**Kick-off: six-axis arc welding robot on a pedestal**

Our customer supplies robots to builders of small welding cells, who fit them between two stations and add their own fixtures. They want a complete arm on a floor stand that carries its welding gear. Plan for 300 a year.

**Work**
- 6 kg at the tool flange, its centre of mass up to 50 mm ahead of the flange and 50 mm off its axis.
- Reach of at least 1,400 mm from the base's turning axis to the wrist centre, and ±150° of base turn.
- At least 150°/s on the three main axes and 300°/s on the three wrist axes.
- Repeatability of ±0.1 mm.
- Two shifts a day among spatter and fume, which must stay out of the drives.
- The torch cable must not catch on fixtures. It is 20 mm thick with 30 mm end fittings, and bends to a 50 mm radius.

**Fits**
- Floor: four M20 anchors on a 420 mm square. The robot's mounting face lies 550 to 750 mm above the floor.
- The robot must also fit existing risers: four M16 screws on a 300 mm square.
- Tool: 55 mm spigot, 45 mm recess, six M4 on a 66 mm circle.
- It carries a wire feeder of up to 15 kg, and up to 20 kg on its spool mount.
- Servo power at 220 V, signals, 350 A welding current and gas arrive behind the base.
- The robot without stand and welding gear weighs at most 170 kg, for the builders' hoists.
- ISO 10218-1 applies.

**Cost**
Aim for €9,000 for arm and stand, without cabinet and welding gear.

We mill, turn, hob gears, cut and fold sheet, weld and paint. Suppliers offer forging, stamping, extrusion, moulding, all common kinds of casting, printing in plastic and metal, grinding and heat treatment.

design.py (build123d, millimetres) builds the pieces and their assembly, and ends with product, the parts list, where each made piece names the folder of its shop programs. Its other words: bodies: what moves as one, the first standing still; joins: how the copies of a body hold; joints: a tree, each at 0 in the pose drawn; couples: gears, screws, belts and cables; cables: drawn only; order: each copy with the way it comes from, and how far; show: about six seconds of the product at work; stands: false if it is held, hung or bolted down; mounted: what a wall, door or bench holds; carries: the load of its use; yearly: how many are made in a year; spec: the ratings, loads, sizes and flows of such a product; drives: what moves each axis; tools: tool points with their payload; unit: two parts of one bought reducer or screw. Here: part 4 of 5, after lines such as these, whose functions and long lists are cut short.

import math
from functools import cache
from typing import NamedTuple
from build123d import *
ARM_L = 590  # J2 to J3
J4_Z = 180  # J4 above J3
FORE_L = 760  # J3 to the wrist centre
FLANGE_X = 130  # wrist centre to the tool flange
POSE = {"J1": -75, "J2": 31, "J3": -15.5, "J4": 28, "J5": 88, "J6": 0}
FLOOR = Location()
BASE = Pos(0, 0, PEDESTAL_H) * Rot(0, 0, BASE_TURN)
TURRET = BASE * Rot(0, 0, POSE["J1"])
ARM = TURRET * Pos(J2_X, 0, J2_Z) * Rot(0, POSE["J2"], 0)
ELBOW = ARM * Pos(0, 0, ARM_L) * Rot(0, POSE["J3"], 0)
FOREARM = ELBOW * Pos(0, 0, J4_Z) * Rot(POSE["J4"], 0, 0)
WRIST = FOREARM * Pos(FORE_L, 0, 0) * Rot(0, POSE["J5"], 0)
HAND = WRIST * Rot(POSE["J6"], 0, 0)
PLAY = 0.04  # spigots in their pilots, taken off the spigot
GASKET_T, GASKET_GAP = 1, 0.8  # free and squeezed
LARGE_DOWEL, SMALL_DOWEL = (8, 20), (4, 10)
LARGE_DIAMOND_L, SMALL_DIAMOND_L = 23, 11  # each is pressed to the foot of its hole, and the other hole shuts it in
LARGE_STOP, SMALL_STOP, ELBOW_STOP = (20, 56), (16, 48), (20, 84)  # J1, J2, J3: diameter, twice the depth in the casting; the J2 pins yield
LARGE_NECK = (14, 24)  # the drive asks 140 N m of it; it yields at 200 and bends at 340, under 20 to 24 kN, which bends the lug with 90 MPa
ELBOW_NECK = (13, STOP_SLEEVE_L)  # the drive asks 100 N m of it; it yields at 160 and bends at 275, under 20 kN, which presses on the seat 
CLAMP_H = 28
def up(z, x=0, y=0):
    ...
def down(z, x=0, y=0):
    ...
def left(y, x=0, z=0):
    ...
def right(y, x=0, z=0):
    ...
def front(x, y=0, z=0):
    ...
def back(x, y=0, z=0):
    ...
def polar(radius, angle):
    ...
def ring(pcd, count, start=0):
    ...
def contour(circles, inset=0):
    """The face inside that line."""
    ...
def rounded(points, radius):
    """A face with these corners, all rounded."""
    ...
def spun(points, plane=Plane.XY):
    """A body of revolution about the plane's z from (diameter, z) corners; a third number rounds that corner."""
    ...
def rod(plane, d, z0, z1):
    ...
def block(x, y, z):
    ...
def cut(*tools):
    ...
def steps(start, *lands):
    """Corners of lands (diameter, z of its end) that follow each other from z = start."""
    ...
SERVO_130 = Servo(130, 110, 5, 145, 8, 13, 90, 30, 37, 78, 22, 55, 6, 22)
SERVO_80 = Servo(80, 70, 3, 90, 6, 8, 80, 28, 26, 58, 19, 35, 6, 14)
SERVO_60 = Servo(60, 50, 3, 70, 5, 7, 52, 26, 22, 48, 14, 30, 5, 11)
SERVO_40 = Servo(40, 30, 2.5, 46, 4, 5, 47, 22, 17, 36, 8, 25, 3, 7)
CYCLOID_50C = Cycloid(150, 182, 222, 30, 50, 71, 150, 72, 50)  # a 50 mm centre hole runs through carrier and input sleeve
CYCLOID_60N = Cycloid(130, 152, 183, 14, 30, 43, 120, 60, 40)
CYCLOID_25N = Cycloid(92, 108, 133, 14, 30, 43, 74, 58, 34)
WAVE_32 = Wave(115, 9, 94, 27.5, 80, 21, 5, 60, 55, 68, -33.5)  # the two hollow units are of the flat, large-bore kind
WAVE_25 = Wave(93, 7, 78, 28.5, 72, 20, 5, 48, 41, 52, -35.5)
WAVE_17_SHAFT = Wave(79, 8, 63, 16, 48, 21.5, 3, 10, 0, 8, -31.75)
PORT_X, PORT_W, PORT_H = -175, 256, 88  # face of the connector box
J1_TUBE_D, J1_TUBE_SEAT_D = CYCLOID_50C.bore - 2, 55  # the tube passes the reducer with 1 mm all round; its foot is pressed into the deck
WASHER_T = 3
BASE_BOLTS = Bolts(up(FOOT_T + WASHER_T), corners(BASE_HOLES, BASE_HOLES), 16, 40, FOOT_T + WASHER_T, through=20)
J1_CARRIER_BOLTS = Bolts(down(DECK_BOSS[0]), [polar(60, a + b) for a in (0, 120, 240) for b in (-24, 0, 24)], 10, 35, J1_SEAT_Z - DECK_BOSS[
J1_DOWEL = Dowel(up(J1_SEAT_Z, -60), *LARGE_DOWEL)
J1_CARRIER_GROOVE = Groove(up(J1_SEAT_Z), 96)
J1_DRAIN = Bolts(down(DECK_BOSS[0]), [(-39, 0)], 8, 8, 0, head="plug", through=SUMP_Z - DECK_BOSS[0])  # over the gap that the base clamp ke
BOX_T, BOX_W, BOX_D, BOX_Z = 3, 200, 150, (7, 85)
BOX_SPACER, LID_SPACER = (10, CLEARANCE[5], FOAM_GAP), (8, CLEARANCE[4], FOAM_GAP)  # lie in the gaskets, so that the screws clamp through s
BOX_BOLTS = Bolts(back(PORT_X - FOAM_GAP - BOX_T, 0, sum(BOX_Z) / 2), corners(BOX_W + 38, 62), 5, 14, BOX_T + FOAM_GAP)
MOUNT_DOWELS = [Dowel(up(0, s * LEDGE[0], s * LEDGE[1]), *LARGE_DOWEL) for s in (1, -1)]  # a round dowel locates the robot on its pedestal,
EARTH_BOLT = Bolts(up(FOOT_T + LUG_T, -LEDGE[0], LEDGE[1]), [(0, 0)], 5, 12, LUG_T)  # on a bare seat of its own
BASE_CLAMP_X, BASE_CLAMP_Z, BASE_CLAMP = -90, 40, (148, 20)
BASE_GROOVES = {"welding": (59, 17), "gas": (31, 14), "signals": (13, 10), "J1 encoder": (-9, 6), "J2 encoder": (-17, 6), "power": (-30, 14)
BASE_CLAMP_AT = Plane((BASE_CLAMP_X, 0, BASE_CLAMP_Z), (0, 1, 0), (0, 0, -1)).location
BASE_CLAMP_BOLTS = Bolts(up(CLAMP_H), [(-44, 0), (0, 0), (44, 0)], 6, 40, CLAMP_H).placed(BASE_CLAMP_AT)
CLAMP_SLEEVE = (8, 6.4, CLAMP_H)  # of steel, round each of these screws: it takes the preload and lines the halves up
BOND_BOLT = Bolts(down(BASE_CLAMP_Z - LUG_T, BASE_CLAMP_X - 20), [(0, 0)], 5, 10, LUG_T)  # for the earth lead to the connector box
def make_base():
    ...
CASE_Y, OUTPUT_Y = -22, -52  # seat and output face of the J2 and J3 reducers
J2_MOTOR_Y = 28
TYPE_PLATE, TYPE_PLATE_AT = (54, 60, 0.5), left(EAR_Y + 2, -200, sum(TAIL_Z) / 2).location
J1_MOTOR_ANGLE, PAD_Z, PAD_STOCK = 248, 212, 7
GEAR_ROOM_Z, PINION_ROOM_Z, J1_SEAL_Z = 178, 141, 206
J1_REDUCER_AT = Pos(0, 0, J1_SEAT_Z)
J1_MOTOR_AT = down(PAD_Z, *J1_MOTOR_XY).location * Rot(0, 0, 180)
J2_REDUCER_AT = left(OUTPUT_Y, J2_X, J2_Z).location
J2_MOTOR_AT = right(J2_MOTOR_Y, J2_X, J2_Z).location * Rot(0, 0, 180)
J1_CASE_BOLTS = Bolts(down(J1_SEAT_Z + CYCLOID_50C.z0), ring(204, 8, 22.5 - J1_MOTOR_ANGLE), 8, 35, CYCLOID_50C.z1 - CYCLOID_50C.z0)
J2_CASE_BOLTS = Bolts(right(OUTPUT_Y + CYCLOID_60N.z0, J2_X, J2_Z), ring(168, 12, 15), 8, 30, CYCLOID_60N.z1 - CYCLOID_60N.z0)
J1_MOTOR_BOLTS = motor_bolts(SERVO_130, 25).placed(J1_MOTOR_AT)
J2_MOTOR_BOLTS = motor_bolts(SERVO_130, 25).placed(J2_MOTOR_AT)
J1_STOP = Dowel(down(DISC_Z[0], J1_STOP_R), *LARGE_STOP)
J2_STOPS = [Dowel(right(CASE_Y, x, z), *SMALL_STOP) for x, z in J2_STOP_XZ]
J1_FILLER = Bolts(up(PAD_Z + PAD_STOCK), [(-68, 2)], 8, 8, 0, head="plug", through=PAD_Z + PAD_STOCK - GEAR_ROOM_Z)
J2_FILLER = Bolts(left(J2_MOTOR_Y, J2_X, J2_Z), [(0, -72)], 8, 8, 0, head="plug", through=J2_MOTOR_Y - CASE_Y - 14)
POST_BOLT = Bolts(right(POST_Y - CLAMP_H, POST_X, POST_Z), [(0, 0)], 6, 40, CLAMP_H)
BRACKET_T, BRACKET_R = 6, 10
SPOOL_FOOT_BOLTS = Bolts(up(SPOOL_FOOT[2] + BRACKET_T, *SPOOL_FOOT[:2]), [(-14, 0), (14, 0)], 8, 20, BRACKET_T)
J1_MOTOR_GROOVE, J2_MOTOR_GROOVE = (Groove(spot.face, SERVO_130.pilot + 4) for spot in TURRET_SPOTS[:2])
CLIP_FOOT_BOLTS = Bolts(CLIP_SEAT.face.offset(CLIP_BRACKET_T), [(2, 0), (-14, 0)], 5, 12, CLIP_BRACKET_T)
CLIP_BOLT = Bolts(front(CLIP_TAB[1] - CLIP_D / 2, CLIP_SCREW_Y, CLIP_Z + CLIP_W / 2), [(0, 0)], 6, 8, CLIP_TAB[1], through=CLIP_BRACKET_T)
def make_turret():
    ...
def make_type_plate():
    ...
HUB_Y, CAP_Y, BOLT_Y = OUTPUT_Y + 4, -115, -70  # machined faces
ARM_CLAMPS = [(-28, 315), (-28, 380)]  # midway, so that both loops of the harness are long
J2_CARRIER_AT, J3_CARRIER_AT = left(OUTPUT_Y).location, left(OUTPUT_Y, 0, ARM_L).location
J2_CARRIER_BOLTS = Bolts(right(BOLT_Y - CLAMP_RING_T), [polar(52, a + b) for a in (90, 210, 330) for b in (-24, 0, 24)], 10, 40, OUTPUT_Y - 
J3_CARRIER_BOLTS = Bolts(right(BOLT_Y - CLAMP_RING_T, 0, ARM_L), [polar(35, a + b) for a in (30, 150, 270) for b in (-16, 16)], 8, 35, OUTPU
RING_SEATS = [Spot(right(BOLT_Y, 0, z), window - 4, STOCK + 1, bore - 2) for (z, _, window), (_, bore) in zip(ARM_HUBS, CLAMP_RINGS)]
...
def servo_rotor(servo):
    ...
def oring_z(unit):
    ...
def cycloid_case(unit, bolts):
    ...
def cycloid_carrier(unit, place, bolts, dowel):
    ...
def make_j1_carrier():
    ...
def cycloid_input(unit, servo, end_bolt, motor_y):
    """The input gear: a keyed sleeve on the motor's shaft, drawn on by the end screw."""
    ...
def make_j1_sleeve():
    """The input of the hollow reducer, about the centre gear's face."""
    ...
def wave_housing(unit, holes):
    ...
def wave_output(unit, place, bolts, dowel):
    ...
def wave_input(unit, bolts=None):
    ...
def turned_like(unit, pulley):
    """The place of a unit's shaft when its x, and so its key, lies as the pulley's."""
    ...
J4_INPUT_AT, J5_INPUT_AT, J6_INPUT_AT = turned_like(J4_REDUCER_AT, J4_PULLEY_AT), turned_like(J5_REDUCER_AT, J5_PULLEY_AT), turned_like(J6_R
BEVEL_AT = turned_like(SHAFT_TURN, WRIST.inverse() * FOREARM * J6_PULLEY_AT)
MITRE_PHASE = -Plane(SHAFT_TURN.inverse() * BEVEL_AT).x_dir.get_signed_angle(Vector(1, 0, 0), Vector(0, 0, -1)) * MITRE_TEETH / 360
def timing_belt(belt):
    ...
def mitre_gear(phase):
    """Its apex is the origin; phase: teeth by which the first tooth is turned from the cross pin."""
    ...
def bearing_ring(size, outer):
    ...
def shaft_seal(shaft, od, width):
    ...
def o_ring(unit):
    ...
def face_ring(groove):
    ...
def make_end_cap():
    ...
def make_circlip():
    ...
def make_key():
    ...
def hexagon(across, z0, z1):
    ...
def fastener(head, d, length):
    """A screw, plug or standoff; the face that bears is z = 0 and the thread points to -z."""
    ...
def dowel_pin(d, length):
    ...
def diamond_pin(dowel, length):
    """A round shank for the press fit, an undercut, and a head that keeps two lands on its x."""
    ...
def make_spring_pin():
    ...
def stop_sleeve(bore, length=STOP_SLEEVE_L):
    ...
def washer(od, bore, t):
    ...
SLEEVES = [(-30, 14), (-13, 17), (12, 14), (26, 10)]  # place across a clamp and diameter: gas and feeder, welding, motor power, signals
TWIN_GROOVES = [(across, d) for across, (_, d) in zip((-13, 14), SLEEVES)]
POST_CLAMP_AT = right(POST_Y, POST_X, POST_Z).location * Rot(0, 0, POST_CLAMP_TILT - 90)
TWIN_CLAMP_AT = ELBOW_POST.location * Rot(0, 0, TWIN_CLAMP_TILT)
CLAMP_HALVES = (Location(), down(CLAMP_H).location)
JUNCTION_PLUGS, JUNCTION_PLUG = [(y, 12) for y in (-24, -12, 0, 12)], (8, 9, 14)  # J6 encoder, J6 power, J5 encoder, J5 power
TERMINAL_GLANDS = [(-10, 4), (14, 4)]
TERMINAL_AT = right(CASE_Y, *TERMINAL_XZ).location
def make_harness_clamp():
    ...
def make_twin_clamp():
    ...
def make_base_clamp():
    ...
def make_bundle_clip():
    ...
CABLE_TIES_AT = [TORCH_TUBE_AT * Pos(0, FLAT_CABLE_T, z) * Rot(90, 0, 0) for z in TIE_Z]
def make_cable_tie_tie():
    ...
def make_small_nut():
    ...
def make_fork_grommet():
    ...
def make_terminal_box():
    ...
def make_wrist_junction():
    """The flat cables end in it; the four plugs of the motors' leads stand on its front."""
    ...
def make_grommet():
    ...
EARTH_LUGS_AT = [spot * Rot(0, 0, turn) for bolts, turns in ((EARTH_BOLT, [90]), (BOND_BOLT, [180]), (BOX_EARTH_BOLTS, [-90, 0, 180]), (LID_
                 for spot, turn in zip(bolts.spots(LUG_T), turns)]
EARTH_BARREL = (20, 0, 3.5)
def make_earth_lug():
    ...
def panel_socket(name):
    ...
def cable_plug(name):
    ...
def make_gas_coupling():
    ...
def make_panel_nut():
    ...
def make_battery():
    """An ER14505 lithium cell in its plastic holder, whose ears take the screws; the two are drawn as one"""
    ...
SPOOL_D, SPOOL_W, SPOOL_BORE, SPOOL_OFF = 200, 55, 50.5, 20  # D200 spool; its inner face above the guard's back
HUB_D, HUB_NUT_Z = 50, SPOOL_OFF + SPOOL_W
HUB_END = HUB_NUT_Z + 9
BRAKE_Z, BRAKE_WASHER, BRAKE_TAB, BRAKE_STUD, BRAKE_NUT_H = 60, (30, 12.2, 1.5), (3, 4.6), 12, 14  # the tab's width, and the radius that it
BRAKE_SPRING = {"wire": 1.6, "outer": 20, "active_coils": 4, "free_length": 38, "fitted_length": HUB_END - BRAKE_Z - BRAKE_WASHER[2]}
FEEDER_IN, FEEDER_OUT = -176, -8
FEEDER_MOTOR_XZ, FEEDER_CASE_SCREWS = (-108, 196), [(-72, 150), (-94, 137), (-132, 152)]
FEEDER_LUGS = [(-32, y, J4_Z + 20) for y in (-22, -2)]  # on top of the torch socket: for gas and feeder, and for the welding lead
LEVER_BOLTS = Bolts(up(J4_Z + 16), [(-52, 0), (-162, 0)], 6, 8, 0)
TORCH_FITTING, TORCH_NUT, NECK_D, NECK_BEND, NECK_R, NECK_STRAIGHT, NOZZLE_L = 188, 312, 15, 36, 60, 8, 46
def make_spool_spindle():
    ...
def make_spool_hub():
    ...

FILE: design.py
def make_brake_washer():
    with BuildPart() as keyed:
        add([washer(*BRAKE_WASHER), block((BRAKE_TAB[1], BRAKE_STUD), (-BRAKE_TAB[0] / 2, BRAKE_TAB[0] / 2), (0, BRAKE_WASHER[2]))])
    return keyed.part


def make_brake_spring():
    with BuildPart() as spring:
        with BuildSketch():
            Circle(BRAKE_SPRING["outer"] / 2)
            Circle(BRAKE_SPRING["outer"] / 2 - BRAKE_SPRING["wire"], mode=Mode.SUBTRACT)
        extrude(amount=BRAKE_SPRING["fitted_length"])
    return spring.part


def make_spool_nut():
    return spun([(HUB_D, HUB_NUT_Z), (66, HUB_NUT_Z), (66, HUB_NUT_Z + 8, 2), (HUB_D, HUB_NUT_Z + 8)])


def make_brake_nut():
    with BuildPart() as nut:
        add([rod(Plane.XY, 26, HUB_END, HUB_END + 2.5), hexagon(18, HUB_END, HUB_END + BRAKE_NUT_H)])
        cut(rod(Plane.XY, BRAKE_STUD, HUB_END, HUB_END + BRAKE_NUT_H))
    return nut.part


def make_spool():
    a, b = SPOOL_OFF, SPOOL_OFF + SPOOL_W
    return spun([(SPOOL_BORE, a), (SPOOL_D, a), (SPOOL_D, a + 4), (96, a + 4), (96, b - 4), (SPOOL_D, b - 4), (SPOOL_D, b, 2), (100, b), (94, b - 14), (62, b - 14), (60, b), (SPOOL_BORE, b)])


def make_wire_coil():
    return washer(SPOOL_D - 12, 96, SPOOL_W - 8)


def make_conduit_coupling():
    return spun([(3, -COUPLING_GRIP - 8), (COUPLING_D, -COUPLING_GRIP - 8), (COUPLING_D, 0), (20, 0), (20, 8), (14, 12), (12, 24), (3, 24)])


def make_insulating_bush():
    end = 0.2 - INSULATOR_T - BRACKET_T
    return spun([(COUPLING_D + 0.2, end), *steps(end, (BUSH_D, -INSULATOR_T), (INSULATOR_D, 0)), (COUPLING_D + 0.2, 0)])


def make_wire_feeder():
    z = FEEDER_Z + FEEDER_FOOT_T
    with BuildPart() as feeder:
        with BuildSketch(up(FEEDER_Z, -69, 19)):  # insulating foot
            RectangleRounded(98, 82, 6)
        extrude(amount=FEEDER_FOOT_T)
        with BuildSketch(right(26)):
            add(rounded([(-108, z - 6), (-30, z - 6), (-30, 150), (-44, 204), (-168, 204), (-168, 142), (-108, 134)], 6))
        extrude(amount=16)
        add([rod(right(10, x, J4_Z + s * 15.5), 30, 0, 18) for x in (-84, -130) for s in (1, -1)])  # four feed rolls
        add([block((x - 7, x + 7), (-10, 12), (J4_Z - 12, LEVER_BOLTS.seat.origin.Z)) for x, _ in LEVER_BOLTS.at])
        add(rod(front(0, 0, J4_Z), 14, FEEDER_IN, -166))
        add(spun([(0, -50), (26, -50), (26, -36), (36, -36), (36, -16), (24, FEEDER_OUT), (0, FEEDER_OUT)], front(0, 0, J4_Z)))  # torch socket
        (x, y0, top), (_, y1, _) = FEEDER_LUGS
        add(block((x - 11, x + 11), (y0 - 10, y1 + 12), (J4_Z - 8, top)))
        add(Solid.extrude(right(26) * contour([(-88, 152, 24), (-108, 194, 26), (-128, 158, 16)]), (0, 24, 0)))  # gear case
        add([left(50, x, z) * screw_head(4) for x, z in FEEDER_CASE_SCREWS])
        add(spun([(0, 50), (70, 50), (70, 74, 5), (44, 78), (24, 78), (22, 86), (0, 86)], left(0, *FEEDER_MOTOR_XZ)))
        add([left(78, *FEEDER_MOTOR_XZ) * Pos(*xy) * screw_head(3) for xy in ring(34, 4, 45)])
        cut(FEEDER_BOLTS.holes(), LEVER_BOLTS.taps())
    return feeder.part


def make_feeder_lever():
    return spun([(0, -LEVER_BOLTS.length), (6, -LEVER_BOLTS.length), (6, 0), (9, 0), (9, 22), (15, 22), (18, 54, 4), (0, 54)])


def make_collision_sensor():
    x = FLANGE_X + SENSOR_FLANGE_T
    with BuildPart() as sensor:
        add(spun([(SENSOR_BORE, FLANGE_X + 5), (FLANGE_PILOT, FLANGE_X + 5), (FLANGE_PILOT, FLANGE_X), (76, FLANGE_X), (76, x), (57, x), (57, x + 14, 4), (HOLDER_D, x + 32), (HOLDER_D, SENSOR_END), (SENSOR_BORE, SENSOR_END)]))
        cut(SENSOR_BOLTS.within(AXIAL).holes(), SENSOR_DOWEL.within(AXIAL).hole(), HOLDER_BOLTS.within(AXIAL).taps())
    return sensor.part


def make_torch_body():
    x = HOLDER_END
    with BuildPart() as torch:
        add(spun([(0, TORCH_FITTING), (28, TORCH_FITTING), (28, x - 46), (TORCH_D - 1.1, x - 46), (TORCH_D - 0.1, x - 45.5), (TORCH_D - 0.1, x), (38, x), (38, x + 4), (46, x + 6), (46, x + 40, 4), (34, x + 44), (34, x + 48), (38, x + 48), (38, TORCH_NUT - 4), (26, TORCH_NUT), (0, TORCH_NUT)]))
        cut(block((-20, 20), (-20, 1 - TORCH_D / 2), (x - 40, x - 5)))  # flat for the set screws
    return torch.part


NECK_END = Pos(-NECK_R, 0, TORCH_NUT + NECK_STRAIGHT) * Rot(0, -NECK_BEND, 0) * Pos(NECK_R, 0, 0)
NECK_TURN = Rot(0, 0, 90)


def make_torch_neck():
    with BuildPart() as neck_tube:
        add(rod(Plane.XY, NECK_D, TORCH_NUT, TORCH_NUT + NECK_STRAIGHT))
        with BuildSketch(up(TORCH_NUT + NECK_STRAIGHT)):
            Circle(NECK_D / 2)
        revolve(axis=Axis((-NECK_R, 0, TORCH_NUT + NECK_STRAIGHT), (0, -1, 0)), revolution_arc=NECK_BEND)
        add(rod(Plane(NECK_END), NECK_D, 0, 12))
    return neck_tube.part


def make_gas_nozzle():
    end = 12 + NOZZLE_L
    return spun([(0, 12), (20, 12), (20, end - 22), (15, end), (12, end), (14, end - 24), (6, end - 24), (5, end), (1.2, end), (1.2, end + 12), (0, end + 12)])


# ---------------------------------------------------------------- fasteners: name, the body that carries them, their link and their set
SCREWS = {
    "Base bolt": ("frame", BASE, BASE_BOLTS),
    "J1 carrier screw": ("frame", BASE, J1_CARRIER_BOLTS),
    "J1 drain plug": ("frame", BASE, J1_DRAIN),
    "Box screw": ("frame", BASE, BOX_BOLTS),
    "Earth screw": ("frame", BASE, EARTH_BOLT),
    "Bond screw": ("frame", BASE, BOND_BOLT),
    "Box earth screw": ("frame", BASE, BOX_EARTH_BOLTS),
    "Lid earth screw": ("frame", BASE, LID_EARTH_BOLT),
    "Base clamp screw": ("frame", BASE, BASE_CLAMP_BOLTS),
    "Wear plate screw": ("frame", BASE, WEAR_PLATE_BOLTS),
    "Standoff": ("frame", BASE, STANDOFF_THREADS),
    "Board screw": ("frame", BASE, BOARD_BOLTS),
    "Battery screw": ("frame", BASE, BATTERY_BOLTS),
    "Lid screw": ("frame", BASE, LID_BOLTS),
    **{f"{name} socket screw": ("frame", BASE, bolts) for name, bolts in SOCKET_BOLTS.items()},
    "J1 case screw": ("turret", TURRET, J1_CASE_BOLTS),
    "J1 motor screw": ("turret", TURRET, J1_MOTOR_BOLTS),
    "J1 filler plug": ("turret", TURRET, J1_FILLER),
    "J1 gear screw": ("J1 input", TURRET, J1_GEAR_BOLTS),
    "J1 end screw": ("J1 rotor", TURRET, J1_END_BOLT),
    "J2 case screw": ("turret", TURRET, J2_CASE_BOLTS),
    "J2 motor screw": ("turret", TURRET, J2_MOTOR_BOLTS),
    "J2 filler plug": ("turret", TURRET, J2_FILLER),
    "J2 end screw": ("J2 rotor", TURRET, J2_END_BOLT),
    "Post clamp screw": ("turret", TURRET, POST_BOLT),
    "Clip screw": ("turret", TURRET, CLIP_BOLT),
    "Clip bracket screw": ("turret", TURRET, CLIP_FOOT_BOLTS),
    "Bracket screw": ("turret", TURRET, SPOOL_FOOT_BOLTS),
    "Spindle screw": ("turret", TURRET, HUB_BOLTS),
    "J2 carrier screw": ("lower arm", ARM, J2_CARRIER_BOLTS),
    "J3 carrier screw": ("lower arm", ARM, J3_CARRIER_BOLTS),
    "Arm drain plug": ("lower arm", ARM, ARM_DRAINS),
    "Shoulder cap screw": ("lower arm", ARM, CAP_BOLTS[0]),
    "Elbow cap screw": ("lower arm", ARM, CAP_BOLTS[1]),
    "Arm clamp screw": ("lower arm", ARM, ARM_CLAMP_BOLTS),
    "J3 case screw": ("elbow", ELBOW, J3_CASE_BOLTS),
    "J3 motor screw": ("elbow", ELBOW, J3_MOTOR_BOLTS),
    "J3 filler plug": ("elbow", ELBOW, J3_FILLER),
    "J3 end screw": ("J3 rotor", ELBOW, J3_END_BOLT),
    "J4 case screw": ("elbow", ELBOW, J4_CASE_BOLTS),
    "J4 plate screw": ("elbow", ELBOW, J4_PLATE_BOLTS),
    "J4 motor screw": ("elbow", ELBOW, J4_MOTOR_BOLTS),
    "J4 pulley screw": ("J4 input", ELBOW, J4_PULLEY_BOLTS),
    "J4 set screw": ("J4 rotor", ELBOW, pulley_screw(J4_TEETH[1], SERVO_60).placed(J4_MOTOR_PULLEY_AT)),
    "Belt cover screw": ("elbow", ELBOW, BELT_COVER_BOLTS),
    "Chamber screw": ("elbow", ELBOW, COIL_BOLTS),
    "Coil clamp screw": ("elbow", ELBOW, COIL_CLAMP_BOLTS),
    "Twin clamp screw": ("elbow", ELBOW, ELBOW_POST_BOLT),
    "Terminal box screw": ("elbow", ELBOW, TERMINAL_BOLTS),
    "Feeder plate screw": ("elbow", ELBOW, FEEDER_PLATE_BOLTS),
    "Feeder screw": ("elbow", ELBOW, FEEDER_BOLTS),
    "J4 output screw": ("forearm", FOREARM, J4_OUTPUT_BOLTS),
    "Fork screw": ("forearm", FOREARM, FORK_BOLTS),

    "J5 case screw": ("forearm", FOREARM, J5_CASE_BOLTS),
    "J5 motor screw": ("forearm", FOREARM, WRIST_MOTOR_BOLTS.placed(WRIST_MOTOR_AT[1])),
    "J6 motor screw": ("forearm", FOREARM, WRIST_MOTOR_BOLTS.placed(WRIST_MOTOR_AT[-1])),
    "J5 plate screw": ("forearm", FOREARM, WRIST_PLATE_BOLTS[1]),
    "J6 plate screw": ("forearm", FOREARM, WRIST_PLATE_BOLTS[-1]),
    "Junction screw": ("forearm", FOREARM, JUNCTION_BOLTS),
    "Left cover screw": ("forearm", FOREARM, SIDE_COVER_BOLTS[1]),
    "Right cover screw": ("forearm", FOREARM, SIDE_COVER_BOLTS[-1]),
    "J5 motor set screw": ("J5 rotor", FOREARM, pulley_screw(WRIST_TEETH, SERVO_40).placed(J5_MOTOR_PULLEY_AT)),
    "J5 input set screw": ("J5 input", FOREARM, pulley_screw(WRIST_TEETH, SERVO_40).placed(J5_PULLEY_AT)),
    "J6 motor set screw": ("J6 rotor", FOREARM, pulley_screw(WRIST_TEETH, SERVO_40).placed(J6_MOTOR_PULLEY_AT)),
    "Bevel pulley set screw": ("bevel shaft", FOREARM, pulley_screw(WRIST_TEETH, SERVO_40).placed(J6_PULLEY_AT)),
    "J5 output screw": ("wrist", WRIST, J5_OUTPUT_BOLTS),
    "Cartridge set screw": ("wrist", WRIST, CARTRIDGE_SCREW),
    "Seat screw": ("wrist", WRIST, SEAT_BOLTS),
    "J6 housing screw": ("wrist", WRIST, J6_HOUSING_BOLTS),
    "J6 case screw": ("wrist", WRIST, J6_CASE_BOLTS),
    "J6 gear screw": ("J6 input", WRIST, J6_GEAR_BOLTS),
    "Flange screw": ("hand", HAND, FLANGE_BOLTS),
    "Sensor screw": ("hand", HAND, SENSOR_BOLTS),
    "Holder screw": ("hand", HAND, HOLDER_BOLTS),
    "Torch set screw": ("hand", HAND, TORCH_SCREWS),
}


def fitted(name):
    _, link, bolts = SCREWS[name]
    return [link * spot * fastener(bolts.head, bolts.d, bolts.length) for spot in bolts.spots()]


CENTRE_BEARING, J1_SEAL = (SLEEVE_D, 85, 10), (J1_TUBE_D - 0.1, 72, 8)
SMALL_STOPS_AT, ELBOW_STOPS_AT = ([link * stop.face.location for stop in stops] for link, stops in ((TURRET, J2_STOPS), (ELBOW, J3_STOPS)))
ORING_AT = [place * Pos(0, 0, oring_z(unit)) for place, unit in ((TURRET * J1_REDUCER_AT, CYCLOID_50C), (TURRET * J2_REDUCER_AT, CYCLOID_60N), (ELBOW * J3_REDUCER_AT, CYCLOID_25N))]
CLAMP_PLACES = [TURRET * POST_CLAMP_AT, *(ARM * right(CAP_Y, x, z).location for x, z in ARM_CLAMPS)]
HUB_SCREWS = [COIL_HUB_BOLT.placed(FOREARM * place) for place in COIL_HUBS_AT]
SMALL_NUTS_AT = [spot for bolts in (*HUB_SCREWS, COIL_CLAMP_BOLTS.placed(ELBOW)) for spot in bolts.spots(bolts.grip + SMALL_NUT[1])]

if __name__ == "__main__":
    leg, rail, clamp, lever, wrist_pulley, plate = make_leg(), make_rail(), make_harness_clamp(), make_feeder_lever(), make_wrist_pulley(), make_wrist_motor_plate()
    base_washer, panel_nut, spring_pin, stop_pin, small_sleeve = washer(30, 17, WASHER_T), make_panel_nut(), make_spring_pin(), make_small_stop_pin(), stop_sleeve(SMALL_STOP[0] - PLAY)
    big = [part(SERVO_130) for part in (servo_stator, servo_brake, servo_encoder, servo_rotor)]
    small = [part(SERVO_40) for part in (servo_stator, servo_brake, servo_encoder, servo_rotor)]
    double_outer, double_inner = bearing_ring(DOUBLE_ROW, True), bearing_ring(DOUBLE_ROW, False)
    elbow_pin, earth_lug, base_clamp, twin_clamp = make_elbow_stop_pin(), make_earth_lug(), make_base_clamp(), make_twin_clamp()
    coil_hub, small_nut, cable_tie = make_coil_hub(), make_small_nut(), make_cable_tie_tie()
    large_diamond, small_diamond = diamond_pin(J1_DOWEL, LARGE_DIAMOND_L), diamond_pin(J4_DOWEL, SMALL_DIAMOND_L)
    assembly = Compound(children=[
        FLOOR * make_foot_plate(),  # Foot plate-1
        *[place * leg for place in LEG_PLACES],  # Leg
        *[place * rail for place in RAIL_PLACES],  # Rail
        BASE * make_top_plate(),  # Top plate-1
        BASE * make_base(),  # Base-1
        *[BASE * spot * base_washer for spot in BASE_BOLTS.spots(WASHER_T)],  # Base washer
        BASE * make_j1_tube(),  # J1 tube-1
        BASE * make_j1_liner(),  # J1 liner-1
        BASE * make_wear_plate(),  # Wear plate-1
        *[BASE * BASE_CLAMP_AT * half * base_clamp for half in CLAMP_HALVES],  # Base clamp
        *[BASE * spot * washer(*CLAMP_SLEEVE) for spot in BASE_CLAMP_BOLTS.spots(CLAMP_H)],  # Clamp sleeve
        BASE * BOX_AT * make_connector_box(),  # Connector box-1
        BASE * make_box_floor(),  # Box floor-1
        BASE * make_box_top(),  # Box top-1
        BASE * back(PORT_X, 0, sum(BOX_Z) / 2).location * make_box_gasket(),  # Box gasket-1
        BASE * LID_AT * make_battery_lid(),  # Battery lid-1
        BASE * LID_AT * Pos(0, 0, BOX_T) * make_lid_gasket(),  # Lid gasket-1
        *[BASE * spot * washer(*BOX_SPACER) for spot in BOX_BOLTS.spots(BOX_BOLTS.grip)],  # Box spacer
        *[BASE * spot * washer(*LID_SPACER) for spot in LID_BOLTS.spots(LID_BOLTS.grip)],  # Lid spacer
        *[BASE * place * earth_lug for place in EARTH_LUGS_AT],  # Earth lug
        BASE * BOARD_AT * make_battery_board(),  # Battery board-1
        BASE * BATTERY_AT * make_battery(),  # Encoder battery-1
        BASE * SOCKET_AT["Power"] * panel_socket("Power"),  # Power socket-1
        BASE * SOCKET_AT["Power"] * cable_plug("Power"),  # Power plug-1
        BASE * SOCKET_AT["Signal"] * panel_socket("Signal"),  # Signal socket-1
        BASE * SOCKET_AT["Signal"] * cable_plug("Signal"),  # Signal plug-1
        BASE * SOCKET_AT["Welding"] * panel_socket("Welding"),  # Welding socket-1
        BASE * SOCKET_AT["Welding"] * cable_plug("Welding"),  # Welding plug-1
        BASE * SOCKET_AT["Feeder"] * panel_socket("Feeder"),  # Feeder socket-1
        BASE * SOCKET_AT["Feeder"] * cable_plug("Feeder"),  # Feeder plug-1
        BASE * GAS_AT * make_gas_coupling(),  # Gas coupling-1
        *[place * panel_nut for place in (BASE * GAS_AT * Pos(0, 0, -BOX_T), TURRET * COUPLING_AT * Pos(0, 0, -COUPLING_GRIP))],  # Panel nut
        BASE * J1_REDUCER_AT * make_j1_carrier(),  # J1 reducer carrier-1
        TURRET * J1_REDUCER_AT * cycloid_case(CYCLOID_50C, J1_CASE_BOLTS.within(J1_REDUCER_AT)),  # J1 reducer case-1
        TURRET * J1_GEAR_AT * make_j1_sleeve(),  # J1 reducer input-1
        ORING_AT[0] * o_ring(CYCLOID_50C),  # J1 O-ring-1
        TURRET * J1_GEAR_AT * make_j1_gear(),  # J1 gear-1
        TURRET * Pos(0, 0, GEAR_ROOM_Z - 2) * bearing_ring(CENTRE_BEARING, True),  # Centre bearing outer ring-1
        TURRET * Pos(0, 0, GEAR_ROOM_Z - 2) * bearing_ring(CENTRE_BEARING, False),  # Centre bearing inner ring-1
        TURRET * make_turret(),  # Turret-1
        TURRET * CLIP_BRACKET_AT * make_clip_bracket(),  # Clip bracket-1
        TURRET * make_bundle_clip(),  # Bundle clip-1
        TURRET * TYPE_PLATE_AT * make_type_plate(),  # Type plate-1
        TURRET * J1_STOP.face.location * make_large_stop_pin(),  # Large stop pin-1
        TURRET * J1_STOP.face.location * stop_sleeve(*LARGE_NECK),  # Large stop sleeve-1
        *[place * stop_pin for place in SMALL_STOPS_AT],  # Small stop pin
        *[place * small_sleeve for place in SMALL_STOPS_AT],  # Small stop sleeve
        *[place * elbow_pin for place in ELBOW_STOPS_AT],  # Elbow stop pin
        *[place * stop_sleeve(*ELBOW_NECK) for place in ELBOW_STOPS_AT],  # Elbow stop sleeve
        TURRET * down(J1_SEAL_Z).location * shaft_seal(*J1_SEAL),  # J1 seal-1
        TURRET * J1_PINION_AT * make_j1_pinion(),  # J1 pinion-1
        TURRET * J1_PINION_AT * Pos(0, 0, -END_WASHER[2]) * washer(*END_WASHER),  # End washer-1
        *[TURRET * place * big[0] for place in (J1_MOTOR_AT, J2_MOTOR_AT)],  # Large motor stator
        *[TURRET * place * big[1] for place in (J1_MOTOR_AT, J2_MOTOR_AT)],  # Large motor brake
        *[TURRET * place * big[2] for place in (J1_MOTOR_AT, J2_MOTOR_AT)],  # Large motor encoder
        *[TURRET * place * big[3] for place in (turned_like(J1_MOTOR_AT, J1_PINION_AT), turned_like(J2_MOTOR_AT, J2_REDUCER_AT))],  # Large motor rotor
        TURRET * J2_REDUCER_AT * cycloid_case(CYCLOID_60N, J2_CASE_BOLTS.within(J2_REDUCER_AT)),  # J2 reducer case-1
        ARM * J2_CARRIER_AT * cycloid_carrier(CYCLOID_60N, J2_CARRIER_AT, J2_CARRIER_BOLTS, J2_DOWEL),  # J2 reducer carrier-1
        TURRET * J2_REDUCER_AT * cycloid_input(CYCLOID_60N, SERVO_130, J2_END_BOLT, J2_MOTOR_Y),  # J2 reducer input-1
        ORING_AT[1] * o_ring(CYCLOID_60N),  # J2 O-ring-1
        ARM * make_lower_arm(),  # Lower arm-1
        ARM * RING_SEATS[0].face.location * make_j2_clamp_ring(),  # J2 clamp ring-1
        ARM * RING_SEATS[1].face.location * make_j3_clamp_ring(),  # J3 clamp ring-1
        ARM * cap_at(0) * make_shoulder_cap(),  # Shoulder cap-1
        ARM * cap_at(1) * make_elbow_cap(),  # Elbow cap-1
        *[place * half * clamp for place in CLAMP_PLACES for half in CLAMP_HALVES],  # Harness clamp
        *[ELBOW * TWIN_CLAMP_AT * half * twin_clamp for half in CLAMP_HALVES],  # Twin clamp
        ELBOW * J3_REDUCER_AT * cycloid_case(CYCLOID_25N, J3_CASE_BOLTS.within(J3_REDUCER_AT)),  # J3 reducer case-1
        ARM * J3_CARRIER_AT * cycloid_carrier(CYCLOID_25N, J3_CARRIER_AT, J3_CARRIER_BOLTS, J3_DOWEL),  # J3 reducer carrier-1
        ELBOW * J3_REDUCER_AT * cycloid_input(CYCLOID_25N, SERVO_80, J3_END_BOLT, J3_MOTOR_Y),  # J3 reducer input-1
        ORING_AT[2] * o_ring(CYCLOID_25N),  # J3 O-ring-1
        ELBOW * make_elbow_housing(),  # Elbow housing-1
        ELBOW * J3_MOTOR_AT * servo_stator(SERVO_80),  # J3 motor stator-1
        ELBOW * J3_MOTOR_AT * servo_brake(SERVO_80),  # J3 motor brake-1
        ELBOW * J3_MOTOR_AT * servo_encoder(SERVO_80),  # J3 motor encoder-1
        ELBOW * turned_like(J3_MOTOR_AT, J3_REDUCER_AT) * servo_rotor(SERVO_80),  # J3 motor rotor-1
        ELBOW * J4_PLATE_AT * make_j4_motor_plate(),  # J4 motor plate-1
        ELBOW * J4_MOTOR_AT * servo_stator(SERVO_60),  # J4 motor stator-1
        ELBOW * J4_MOTOR_AT * servo_brake(SERVO_60),  # J4 motor brake-1
        ELBOW * J4_MOTOR_AT * servo_encoder(SERVO_60),  # J4 motor encoder-1
        ELBOW * turned_like(J4_MOTOR_AT, J4_MOTOR_PULLEY_AT) * servo_rotor(SERVO_60),  # J4 motor rotor-1
        ELBOW * J4_MOTOR_PULLEY_AT * make_j4_motor_pulley(),  # J4 motor pulley-1
        ELBOW * J4_PULLEY_AT * make_j4_pulley(),  # J4 pulley-1
        ELBOW * J4_BELT.plane.location * timing_belt(J4_BELT),  # J4 belt-1
        ELBOW * J4_REDUCER_AT * wave_housing(WAVE_32, J4_CASE_BOLTS.within(J4_REDUCER_AT).taps()),  # J4 reducer housing-1
        FOREARM * J4_OUTPUT_AT * wave_output(WAVE_32, J4_OUTPUT_AT, J4_OUTPUT_BOLTS, J4_DOWEL),  # J4 reducer output-1
        ELBOW * J4_INPUT_AT * wave_input(WAVE_32, J4_PULLEY_BOLTS.within(J4_INPUT_AT)),  # J4 reducer input-1
        FOREARM * back(BARREL_X[1]).location * bearing_ring(J4_BEARING, True),  # J4 bearing outer ring-1
        FOREARM * back(BARREL_X[1]).location * bearing_ring(J4_BEARING, False),  # J4 bearing inner ring-1
        ELBOW * BELT_COVER_AT * Pos(0, 0, COVER_T) * make_belt_gasket(),  # Belt gasket-1
        ELBOW * BELT_COVER_AT * make_belt_cover(),  # Belt cover-1
        ELBOW * BELT_COVER_AT * shaft_seal(*PIPE_SEAL),  # Pipe seal-1
        ELBOW * COIL_AT * make_cable_chamber(),  # Cable chamber-1
        ELBOW * COIL_CLAMP_AT * make_coil_clamp(),  # Coil clamp-1
        *[FOREARM * place * coil_hub for place in COIL_HUBS_AT],  # Coil hub
        *[bolts.spots()[0] * fastener(bolts.head, bolts.d, bolts.length) for bolts in HUB_SCREWS],  # Coil hub screw
        *[place * small_nut for place in SMALL_NUTS_AT],  # Small nut
        ELBOW * TERMINAL_AT * make_terminal_box(),  # Terminal box-1
        ELBOW * left(CHEEK_Y, *OUTLET_XZ).location * make_grommet(),  # Elbow grommet-1
        FOREARM * AXIAL * make_j4_pipe(),  # J4 pipe-1
        FOREARM * AXIAL * make_pipe_liner(),  # Pipe liner-1
        FOREARM * TORCH_TUBE_AT * make_torch_tube(),  # Torch tube-1
        *[FOREARM * place * cable_tie for place in CABLE_TIES_AT],  # Cable tie
        FOREARM * LEAD_SEAL_AT * make_fork_grommet(),  # Fork grommet-1
        FOREARM * AXIAL * make_forearm_tube(),  # Forearm tube-1
        FOREARM * make_forearm_fork(),  # Forearm fork-1
        FOREARM * JUNCTION_AT * make_wrist_junction(),  # Wrist junction-1
        FOREARM * right(FORK_Y + GASKET_T).location * make_left_gasket(),  # Left gasket-1
        FOREARM * right(-FORK_Y).location * make_right_gasket(),  # Right gasket-1
        FOREARM * make_left_cover(),  # Left cover-1
        FOREARM * make_right_cover(),  # Right cover-1
        *[FOREARM * place * plate for place in WRIST_PLATE_AT.values()],  # Wrist motor plate
        *[FOREARM * place * small[0] for place in WRIST_MOTOR_AT.values()],  # Wrist motor stator
        *[FOREARM * place * small[1] for place in WRIST_MOTOR_AT.values()],  # Wrist motor brake
        *[FOREARM * place * small[2] for place in WRIST_MOTOR_AT.values()],  # Wrist motor encoder
        *[FOREARM * turned_like(WRIST_MOTOR_AT[side], place) * small[3] for side, place in ((1, J5_MOTOR_PULLEY_AT), (-1, J6_MOTOR_PULLEY_AT))],  # Wrist motor rotor
        *[FOREARM * place * wrist_pulley for place in (J5_MOTOR_PULLEY_AT, J6_MOTOR_PULLEY_AT, J5_PULLEY_AT, J6_PULLEY_AT)],  # Wrist pulley
        FOREARM * J5_BELT.plane.location * timing_belt(J5_BELT),  # J5 belt-1
        FOREARM * J6_BELT.plane.location * timing_belt(J6_BELT),  # J6 belt-1
        FOREARM * J5_REDUCER_AT * wave_housing(WAVE_17_SHAFT, J5_CASE_BOLTS.within(J5_REDUCER_AT).holes()),  # J5 reducer housing-1
        WRIST * J5_OUTPUT_AT * wave_output(WAVE_17_SHAFT, J5_OUTPUT_AT, J5_OUTPUT_BOLTS, J5_DOWEL),  # J5 reducer output-1
        FOREARM * J5_INPUT_AT * wave_input(WAVE_17_SHAFT),  # J5 reducer input-1
        FOREARM * right(SUPPORT_Y, FORE_L).location * bearing_ring(SUPPORT, True),  # Support bearing outer ring-1
        FOREARM * right(SUPPORT_Y, FORE_L).location * bearing_ring(SUPPORT, False),  # Support bearing inner ring-1
        WRIST * make_wrist_body(),  # Wrist body-1
        WRIST * right(-CHEEK_GAP - 1).location * make_end_cap(),  # End cap-1
        WRIST * SHAFT_TURN * make_bearing_seat(),  # Bearing seat-1
        *[WRIST * place * Pos(0, 0, MITRE_MOUNT) * double_outer for place in (SHAFT_TURN, PINION_AT)],  # Double-row bearing outer ring
        *[WRIST * place * Pos(0, 0, MITRE_MOUNT) * double_inner for place in (SHAFT_TURN, PINION_AT)],  # Double-row bearing inner ring
        WRIST * SHAFT_TURN * Pos(0, 0, MITRE_MOUNT - 1) * make_circlip(),  # Circlip-1
        WRIST * BEVEL_AT * make_bevel_shaft(),  # Bevel shaft-1
        WRIST * BEVEL_AT * make_key(),  # Key-1
        WRIST * BEVEL_AT * mitre_gear(MITRE_PHASE),  # Driving mitre gear-1
        WRIST * PINION_AT * mitre_gear(0.5),  # Driven mitre gear-1
        *[WRIST * place * front(0, 0, CROSS_PIN_Z).location * spring_pin for place in (BEVEL_AT, PINION_AT)],  # Spring pin
        WRIST * PINION_AT * make_pinion_shaft(),  # Pinion shaft-1
        WRIST * PINION_AT * make_bearing_spacer(),  # Bearing spacer-1
        WRIST * PINION_AT * make_inner_spacer(),  # Inner spacer-1

        WRIST * PINION_AT * Pos(0, 0, SPACER_END) * bearing_ring(PINION_BEARING, True),  # Pinion bearing outer ring-1
        WRIST * PINION_AT * Pos(0, 0, SPACER_END) * bearing_ring(PINION_BEARING, False),  # Pinion bearing inner ring-1
        WRIST * AXIAL * make_cable_guide(),  # Cable guide-1
        WRIST * AXIAL * Pos(0, 0, WRIST_SEAL_X) * shaft_seal(*WRIST_SEAL),  # Wrist seal-1
        WRIST * J6_GEAR_AT * make_j6_gear(),  # J6 gear-1
        WRIST * AXIAL * make_j6_housing(),  # J6 housing-1
        WRIST * J6_REDUCER_AT * wave_housing(WAVE_25, J6_CASE_BOLTS.within(J6_REDUCER_AT).holes()),  # J6 reducer housing-1
        HAND * J6_REDUCER_AT * wave_output(WAVE_25, J6_REDUCER_AT, FLANGE_BOLTS, J6_DOWEL),  # J6 reducer output-1
        WRIST * J6_INPUT_AT * wave_input(WAVE_25, J6_GEAR_BOLTS.within(J6_INPUT_AT)),  # J6 reducer input-1
        HAND * AXIAL * make_tool_flange(),  # Tool flange-1
        HAND * AXIAL * make_wrist_tube(),  # Wrist tube-1
        HAND * AXIAL * make_collision_sensor(),  # Collision sensor-1
        HAND * AXIAL * make_torch_holder(),  # Torch holder-1
        HAND * AXIAL * make_torch_body(),  # Torch body-1
        HAND * AXIAL * NECK_TURN * make_torch_neck(),  # Torch neck-1
        HAND * AXIAL * NECK_TURN * NECK_END * make_gas_nozzle(),  # Gas nozzle-1
        ELBOW * make_feeder_plate(),  # Feeder plate-1
        ELBOW * make_wire_feeder(),  # Wire feeder-1
        *[ELBOW * spot * lever for spot in LEVER_BOLTS.spots()],  # Feeder lever
        TURRET * BRACKET_AT * make_spool_bracket(),  # Spool bracket-1
        TURRET * GUARD_AT * make_spool_guard(),  # Spool guard-1
        *[TURRET * spot * washer(*GUARD_SPACER) for spot in HUB_BOLTS.spots(HUB_BOLTS.grip)],  # Guard spacer
        TURRET * GUARD_AT * make_spool_spindle(),  # Spool spindle-1
        TURRET * GUARD_AT * make_spool_hub(),  # Spool hub-1
        TURRET * GUARD_AT * make_spool(),  # Spool-1
        TURRET * GUARD_AT * Pos(0, 0, SPOOL_OFF + 4) * make_wire_coil(),  # Wire coil-1
        TURRET * GUARD_AT * make_spool_nut(),  # Spool nut-1
        TURRET * GUARD_AT * Pos(0, 0, BRAKE_Z) * make_brake_washer(),  # Brake washer-1
        TURRET * GUARD_AT * Pos(0, 0, BRAKE_Z + BRAKE_WASHER[2]) * make_brake_spring(),  # Brake spring-1
        TURRET * GUARD_AT * make_brake_nut(),  # Brake nut-1
        TURRET * COUPLING_AT * make_conduit_coupling(),  # Conduit coupling-1
        TURRET * COUPLING_AT * make_insulating_bush(),  # Insulating bush-1
        TURRET * COUPLING_AT * Pos(0, 0, -COUPLING_GRIP) * washer(INSULATOR_D, COUPLING_D + 0.2, INSULATOR_T),  # Insulating washer-1
        *[place * large_diamond for place in (BASE * J1_DOWEL.clocking(), ARM * J2_DOWEL.clocking(), ARM * J3_DOWEL.clocking((0, 0, ARM_L)), BASE * MOUNT_DOWELS[1].clocking(MOUNT_DOWELS[0].face.origin))],  # Large diamond pin
        BASE * MOUNT_DOWELS[0].seat() * dowel_pin(*LARGE_DOWEL),  # Large dowel-1
        *[place * small_diamond for place in (FOREARM * FORK_DOWEL.clocking(), HAND * SENSOR_DOWEL.clocking(), FOREARM * J4_DOWEL.clocking(), WRIST * J5_DOWEL.clocking(head=-1), HAND * J6_DOWEL.clocking())],  # Small diamond pin
        BASE * J1_CARRIER_GROOVE.seat() * face_ring(J1_CARRIER_GROOVE),  # Base O-ring-1
        *[TURRET * groove.seat() * face_ring(groove) for groove in (J1_MOTOR_GROOVE, J2_MOTOR_GROOVE)],  # Large motor O-ring
        *[ARM * groove.seat() * face_ring(groove) for groove in ARM_GROOVES],  # Arm O-ring
        ELBOW * J3_MOTOR_GROOVE.seat() * face_ring(J3_MOTOR_GROOVE),  # J3 motor O-ring-1
        *fitted("Base bolt"),  # Base bolt
        *fitted("J1 carrier screw"),  # J1 carrier screw
        *fitted("J1 drain plug"),  # J1 drain plug
        *fitted("Box screw"),  # Box screw
        *fitted("Earth screw"),  # Earth screw
        *fitted("Bond screw"),  # Bond screw
        *fitted("Box earth screw"),  # Box earth screw
        *fitted("Lid earth screw"),  # Lid earth screw
        *fitted("Base clamp screw"),  # Base clamp screw
        *fitted("Wear plate screw"),  # Wear plate screw
        *fitted("Standoff"),  # Standoff
        *fitted("Board screw"),  # Board screw
        *fitted("Battery screw"),  # Battery screw
        *fitted("Lid screw"),  # Lid screw
        *fitted("Power socket screw"),  # Power socket screw
        *fitted("Signal socket screw"),  # Signal socket screw
        *fitted("Welding socket screw"),  # Welding socket screw
        *fitted("Feeder socket screw"),  # Feeder socket screw
        *fitted("J1 case screw"),  # J1 case screw
        *fitted("J1 motor screw"),  # J1 motor screw
        *fitted("J1 filler plug"),  # J1 filler plug
        *fitted("J1 gear screw"),  # J1 gear screw
        *fitted("J1 end screw"),  # J1 end screw
        *fitted("J2 case screw"),  # J2 case screw
        *fitted("J2 motor screw"),  # J2 motor screw
        *fitted("J2 filler plug"),  # J2 filler plug
        *fitted("J2 end screw"),  # J2 end screw
        *fitted("Post clamp screw"),  # Post clamp screw
        *fitted("Clip screw"),  # Clip screw
        *fitted("Clip bracket screw"),  # Clip bracket screw
        *fitted("Bracket screw"),  # Bracket screw
        *fitted("Spindle screw"),  # Spindle screw
        *fitted("J2 carrier screw"),  # J2 carrier screw
        *fitted("J3 carrier screw"),  # J3 carrier screw
        *fitted("Arm drain plug"),  # Arm drain plug
        *fitted("Shoulder cap screw"),  # Shoulder cap screw
        *fitted("Elbow cap screw"),  # Elbow cap screw
        *fitted("Arm clamp screw"),  # Arm clamp screw
        *fitted("J3 case screw"),  # J3 case screw
        *fitted("J3 motor screw"),  # J3 motor screw
        *fitted("J3 filler plug"),  # J3 filler plug
        *fitted("J3 end screw"),  # J3 end screw
        *fitted("J4 case screw"),  # J4 case screw
        *fitted("J4 plate screw"),  # J4 plate screw
        *fitted("J4 motor screw"),  # J4 motor screw
        *fitted("J4 pulley screw"),  # J4 pulley screw
        *fitted("J4 set screw"),  # J4 set screw
        *fitted("Belt cover screw"),  # Belt cover screw
        *fitted("Chamber screw"),  # Chamber screw
        *fitted("Coil clamp screw"),  # Coil clamp screw
        *fitted("Twin clamp screw"),  # Twin clamp screw
        *fitted("Terminal box screw"),  # Terminal box screw
        *fitted("Feeder plate screw"),  # Feeder plate screw
        *fitted("Feeder screw"),  # Feeder screw
        *fitted("J4 output screw"),  # J4 output screw
        *fitted("Fork screw"),  # Fork screw
        *fitted("J5 case screw"),  # J5 case screw
        *fitted("J5 motor screw"),  # J5 motor screw
        *fitted("J6 motor screw"),  # J6 motor screw
        *fitted("J5 plate screw"),  # J5 plate screw
        *fitted("J6 plate screw"),  # J6 plate screw
        *fitted("Junction screw"),  # Junction screw
        *fitted("Left cover screw"),  # Left cover screw
        *fitted("Right cover screw"),  # Right cover screw
        *fitted("J5 motor set screw"),  # J5 motor set screw
        *fitted("J5 input set screw"),  # J5 input set screw
        *fitted("J6 motor set screw"),  # J6 motor set screw
        *fitted("Bevel pulley set screw"),  # Bevel pulley set screw
        *fitted("J5 output screw"),  # J5 output screw
        *fitted("Cartridge set screw"),  # Cartridge set screw
        *fitted("Seat screw"),  # Seat screw
        *fitted("J6 housing screw"),  # J6 housing screw
        *fitted("J6 case screw"),  # J6 case screw
        *fitted("J6 gear screw"),  # J6 gear screw
        *fitted("Flange screw"),  # Flange screw
        *fitted("Sensor screw"),  # Sensor screw
        *fitted("Holder screw"),  # Holder screw
        *fitted("Torch set screw"),  # Torch set screw
    ])


# ---------------------------------------------------------------- cables
def point(link, *xyz):
    return (link * Pos(*xyz)).position


def way(link, *xyz):
    return tuple(point(link, *xyz) - link.position)


def cable(d, *stations, finish="black rubber"):
    """A cable by the corners of its way, each (body, point) or (body, point, radius of the bend); a bend has a radius of 3.2 diameters if none is given."""
    points = [station[1] for station in stations]
    through = [[stations[0][0], points[0], (points[1] - points[0]).normalized()]]
    for (body, b, *radius), a, c in zip(stations[1:], points, points[2:]):
        u, v, r = (b - a).normalized(), (c - b).normalized(), radius[0] if radius else 3.2 * d
        half = math.radians(u.get_angle(v)) / 2
        apex = [(b + (v - u).normalized() * r * (1 / math.cos(half) - 1), (u + v).normalized())] if half > 0.5 else []
        for p, heading in ((b - u * r * math.tan(half), u), *apex, (b + v * r * math.tan(half), v)):
            if (p - through[-1][1]).dot(through[-1][2]) > 1 and (p - points[-1]).length > 2:
                through.append([body, p, heading])
    through.append([stations[-1][0], points[-1], (points[-1] - points[-2]).normalized()])
    return {"d": d, "finish": finish, "through": [[body, tuple(p), tuple(heading)] for body, p, heading in through]}


def hanging(d, body, mouth, *stations, into=None, finish="black rubber"):
    """A cable that leaves a mouth along its z, and hangs or arches freely through its points; into: its heading at the last."""
    stations = [(body, mouth.position), *stations]
    points = [p for _, p in stations]
    ways = [Plane(mouth).z_dir, *((c - b).normalized() + (b - a).normalized() for a, b, c in zip(points, points[1:], points[2:])), Vector(into or points[-1] - points[-2])]
    return {"d": d, "finish": finish, "through": [[carrier, tuple(p), tuple(heading.normalized())] for (carrier, p), heading in zip(stations, ways)]}


def on(body, link, *points):
    return [(body, point(link, *p)) for p in points]


def into_plug(body, place, servo, encoder, lead):
    """The last corner before a motor's plug, and the plug's mouth."""
    return on(body, place * servo_plug(servo, encoder).location, (0, 0, lead), (0, 0, 0))


# From the base clamp each lead lies in a loose half turn before it rises through J1 to the clip. Between the two it twists, over 0.53 m and more:
# 320 degrees a metre at most
J1_WAYS = {  # its socket, its place on the socket's back and its straight run, the x of its corners at the clamp, the corners of its loop, and those under the tube, over the clip and beyond
    "gas": (GAS_AT, (0, 0, 116), (-118, -28), [(3, 136, 32), (63, 108, 15), (113, 46, 8)], (-4, 6.5, 26), (-4.5, 4, 268), (34, -26, 314)),
    "welding": (SOCKET_AT["Welding"], (0, 0, 26), (-193, -54), [(-7, 96, 10), (74, 111, 46), (151, -21, 11)], (-5.5, -11.5, 14), (0.5, -10.5, 327), (68, -81, 273)),
    "power": (SOCKET_AT["Power"], (0, -11, 40), (-163, -40), [(-31, -123, 12), (97, -114, 52), (67, -37, 8)], (11.5, -0.5, 22), (9.5, 6, 302), (81, -74, 265)),
    "signals": (SOCKET_AT["Signal"], (8, -9, 61), (-179, -39), [(17, 44, 26), (77, 83, 46), (81, -68, 31)], (9, -13.5, 8), (13, -5.5, 274), (98, -120, 231)),
    "J1 power": (SOCKET_AT["Power"], (12, -13, 49), (-146, -70), [(32, -112, 39), (122, -21, 43), (60, 94, 28)], (-16, 0, 5), (-14.5, -2, 263), (-171, -38, 297)),
    "J1 encoder": (SOCKET_AT["Signal"], (-1, 5, 35), (-184, -58), [(55, -70, 36), (126, -32, 32), (67, 43, 31)], (-16, -7.5, 4), (-12.5, -9.5, 255), (-84, -22, 271)),
    "J2 power": (SOCKET_AT["Power"], (13, 8, 44), (-113, -72), [(-20, -72, 36), (69, -113, 18), (133, -36, 26)], (8, 11.5, 24), (1, 14.5, 247), (8, 32, 335)),
    "J2 encoder": (SOCKET_AT["Signal"], (10, 3, 33), (-188, -66), [(25, -67, 19), (83, -41, 32), (123, -1, 48)], (-14.5, 10.5, -2), (-14, 7, 244), (1, 40, 337)),
}
TO_POST = (39, 43, 50, 19)  # from each sleeve's last corner to the clamp on the turret's post
# The loops at J2 and J3 are so long that no sleeve bends on less than 3.5 diameters anywhere in the joint's range
LOOP_R = 85
J2_LOOP = (134, 90, 30)  # its corners ahead of the post's clamp and under the arm's, and its bow
J3_RISE, J3_LOOPS = (110, 110, 130, 130), [(-14, -240, 32), (8, -250, 12)]  # each sleeve's corner over the arm's clamp; the farthest corner of the gas and welding sleeves


def up_j1(name, *more):
    """A lead from the back of its socket, through the base clamp, up J1, through the clip, and on through more corners."""
    (socket, (u, v, run), straight, loop, under, over, beyond), (groove, d) = J1_WAYS[name], BASE_GROOVES[name]
    clamped = [(along, groove, BASE_CLAMP_Z - CLAMP_H / 2) for along in straight]
    return cable(d, *on("frame", BASE * socket, (u, v, -SOCKET_BACK), (u, v, -SOCKET_BACK - run)), *on("frame", BASE, *clamped, *loop), *on("frame", TURRET, under),
                 *on("turret", TURRET, (*over[:2], PAD_Z), over, beyond), *more)


def sleeve(k, name, end):
    """A sleeve of the harness from the base to the elbow, with a slack loop at J2 and at J3. In the J2 loop the four lie side by side, bowed off the arm."""
    across, middle = SLEEVES[k][0], CLAMP_H / 2
    ahead, above = point(CLAMP_PLACES[0], across, J2_LOOP[0] + 0.8 * across, middle), point(CLAMP_PLACES[1], across, 0.3 * across - J2_LOOP[1], middle)
    return up_j1(name, *on("turret", CLAMP_PLACES[0], (across, -TO_POST[k], middle)), ("turret", ahead, LOOP_R + across),
                 ("lower arm", (ahead + above) / 2 + way(ARM, 0, -J2_LOOP[2], 0), 6 * LOOP_R), ("lower arm", above, 2 * LOOP_R - across),
                 ("lower arm", point(CLAMP_PLACES[2], across, J3_RISE[k], middle), LOOP_R), *end)


def to_feeder(k):
    """The J3 loop of the gas or welding sleeve, its way through the twin clamp, and its fixed arch from there to the feeder."""
    (across, d), (x, y, z) = TWIN_GROOVES[k], FEEDER_LUGS[k]
    return [("elbow", point(ELBOW, *J3_LOOPS[k]), LOOP_R), ("elbow", point(ELBOW * TWIN_CLAMP_AT, across, -60, CLAMP_H / 2), LOOP_R),
            *on("elbow", ELBOW * TWIN_CLAMP_AT, (across, 3.2 * d + 22, CLAMP_H / 2)), *on("elbow", ELBOW, (x, y, z + 3.2 * d + 3), (x, y, z))]


def to_terminals(k):
    """The J3 loop of the power or signal sleeve, and its gland."""
    return [("elbow", point(ELBOW * TERMINAL_AT, *TERMINAL_GLANDS[k], 170), LOOP_R), *on("elbow", ELBOW * TERMINAL_AT, (*TERMINAL_GLANDS[k], TERMINAL_T + 10))]


def earth_end(k, lead):
    """The mouth of an earth lug's barrel, and the corner before it."""
    return on("frame", BASE * EARTH_LUGS_AT[k] * front(*EARTH_BARREL).location, (0, 0, 0), (0, 0, lead))


def from_terminals(k):
    """Out of the terminal box and through the elbow's web."""
    dx, dz = polar(8, 60 * k)
    return [(WINDOW_XZ[0] + dx, CASE_Y - 12, WINDOW_XZ[1] + dz), (WINDOW_XZ[0] + dx, -4, WINDOW_XZ[1] + dz), (OUTLET_XZ[0] + dx, 30, OUTLET_XZ[1] + dz)]


def elbow_lead(k, d, y, place, servo, encoder, lead):
    out = from_terminals(k)
    return cable(d, *on("elbow", ELBOW, *out, (out[-1][0], y, out[-1][2])), *into_plug("elbow", ELBOW * place, servo, encoder, lead))


COIL_TURNS = (52, 39.5, 48, 60, 43, 34, 36, 38, 28.5)  # the inner cable's distance from the axis after each quarter turn


def coil(k):
    """The corners of a flat cable's spiral, from its tangents (angle, distance, radius of the bend before): anticlockwise from the spout to the hub, down to the liner, and under its half of the hub."""
    reach, hub, liner = [r + k * FLAT_CABLE_T for r in (SPOUT_X - FLAT_CABLE_T / 2, *COIL_TURNS)], COIL_TURNS[-1], (LINER_D + FLAT_CABLE_T) / 2
    lip = 720 + 180 * k + POSE["J4"] + CHANNELS[0] - HUB_CHANNEL + HUB_LIP
    runs = [(90 * n, r, r if n % 2 else reach[n - 1]) for n, r in enumerate(reach)]
    runs += [(lip - 200, reach[-1], hub), (lip - 130, hub, liner)] * k + [(lip - 58, hub, hub), (lip, liner, hub / 2), (lip + 36, liner, liner), (lip + 72, liner, liner)]
    return [("elbow" if 2 * a < lip else "forearm", point(ELBOW * COIL_AT * Rot(0, 0, a), r, (s - r * cos) / sin, COIL_MIDDLE), bend)
            for (a, r, _), (b, s, bend) in zip(runs, runs[1:]) for cos, sin in [polar(1, b - a)]]


def flat_cable(k, bend_x, *corners_):
    """From the terminal box through clamp, coil and hub, along the liner and the torch tube, and through the fork's grommet to the junction block; k = 0 is the inner one."""
    out, across, beside = from_terminals(k + 2), SPOUT_X + (k - 0.5) * FLAT_CABLE_T, (TORCH_TUBE_D + FLAT_CABLE_T) / 2
    channel, tied = polar((LINER_D + J4_PIPE_BORE) / 4, CHANNELS[k]), (0, beside + (1 - k) * FLAT_CABLE_T)
    over = [] if k else [(0, -beside - 1, 24), (-beside - 3, -beside, 46), (-beside - 3, beside + 2, 80)]
    return cable(FLAT_CABLE_T, *on("elbow", ELBOW, *out, (out[-1][0], across, out[-1][2]), (COIL_X + COIL_MIDDLE, across, 95)), *on("elbow", ELBOW * COIL_AT, (across, -15, COIL_MIDDLE)), *coil(k),
                 *on("forearm", FOREARM, (COIL_X + COIL_MIDDLE, *channel)), ("forearm", point(FOREARM, LINER_X[1] + 10, *channel), 100),
                 *(("forearm", point(FOREARM * TORCH_TUBE_AT, *corner), 20) for corner in (*over, (*tied, TIE_Z[0] - 20), (*tied, TIE_Z[1] + 10))),
                 *on("forearm", FOREARM, *((x, (k - 0.5) * LEAD_PITCH[0], LEAD_Z - (k - 0.5) * LEAD_PITCH[1]) for x in (380, bend_x)), *corners_),
                 *on("forearm", FOREARM * JUNCTION_AT, *((x, 21 + 4 * k, JUNCTION_PLUGS[0][1]) for x in (26 + 4 * k, JUNCTION[0] / 2))))


def wrist_lead(k, side, encoder, run, *corners_):
    """A wrist motor's flying lead, through the hand hole to its plug on the junction block."""
    outlet, (y, z), front_face = FOREARM * WRIST_MOTOR_AT[side] * servo_plug(SERVO_40, encoder).location, JUNCTION_PLUGS[k], JUNCTION[0] / 2 + JUNCTION_PLUG[0]
    start = [(0, -t, 0) if side > 0 else (0, 0, -t) for t in (OUTLET_HALF, OUTLET_HALF + run[0])]
    return cable(5 if encoder else 6, *on("forearm", outlet, *start), *on("forearm", FOREARM, *corners_), *on("forearm", FOREARM * JUNCTION_AT, (front_face + run[1], y, z), (front_face, y, z)))


def supply(d, name, *points):
    return hanging(d, "frame", BASE * SOCKET_AT[name] * Pos(0, 0, CONNECTORS[name].length), *on("frame", FLOOR, *points))


GREEN_YELLOW = "#7fa020 plastic"
# The conduit is 1.8 m long, to follow J2 and J3 through their ranges
CONDUIT = hanging(9, "turret", TURRET * COUPLING_AT * Pos(0, 0, 24), *on("turret", TURRET, (-460, 105, 565), (-520, 40, 685), (-555, -65, 780), (-555, -225, 895), (-450, -365, 1045)),
                  *on("elbow", TURRET, (-195, -345, 1195), (-5, -210, 1215), (225, -35, 1170)), *on("elbow", ELBOW, (FEEDER_IN, 0, J4_Z)), into=way(ELBOW, 1, 0, 0))
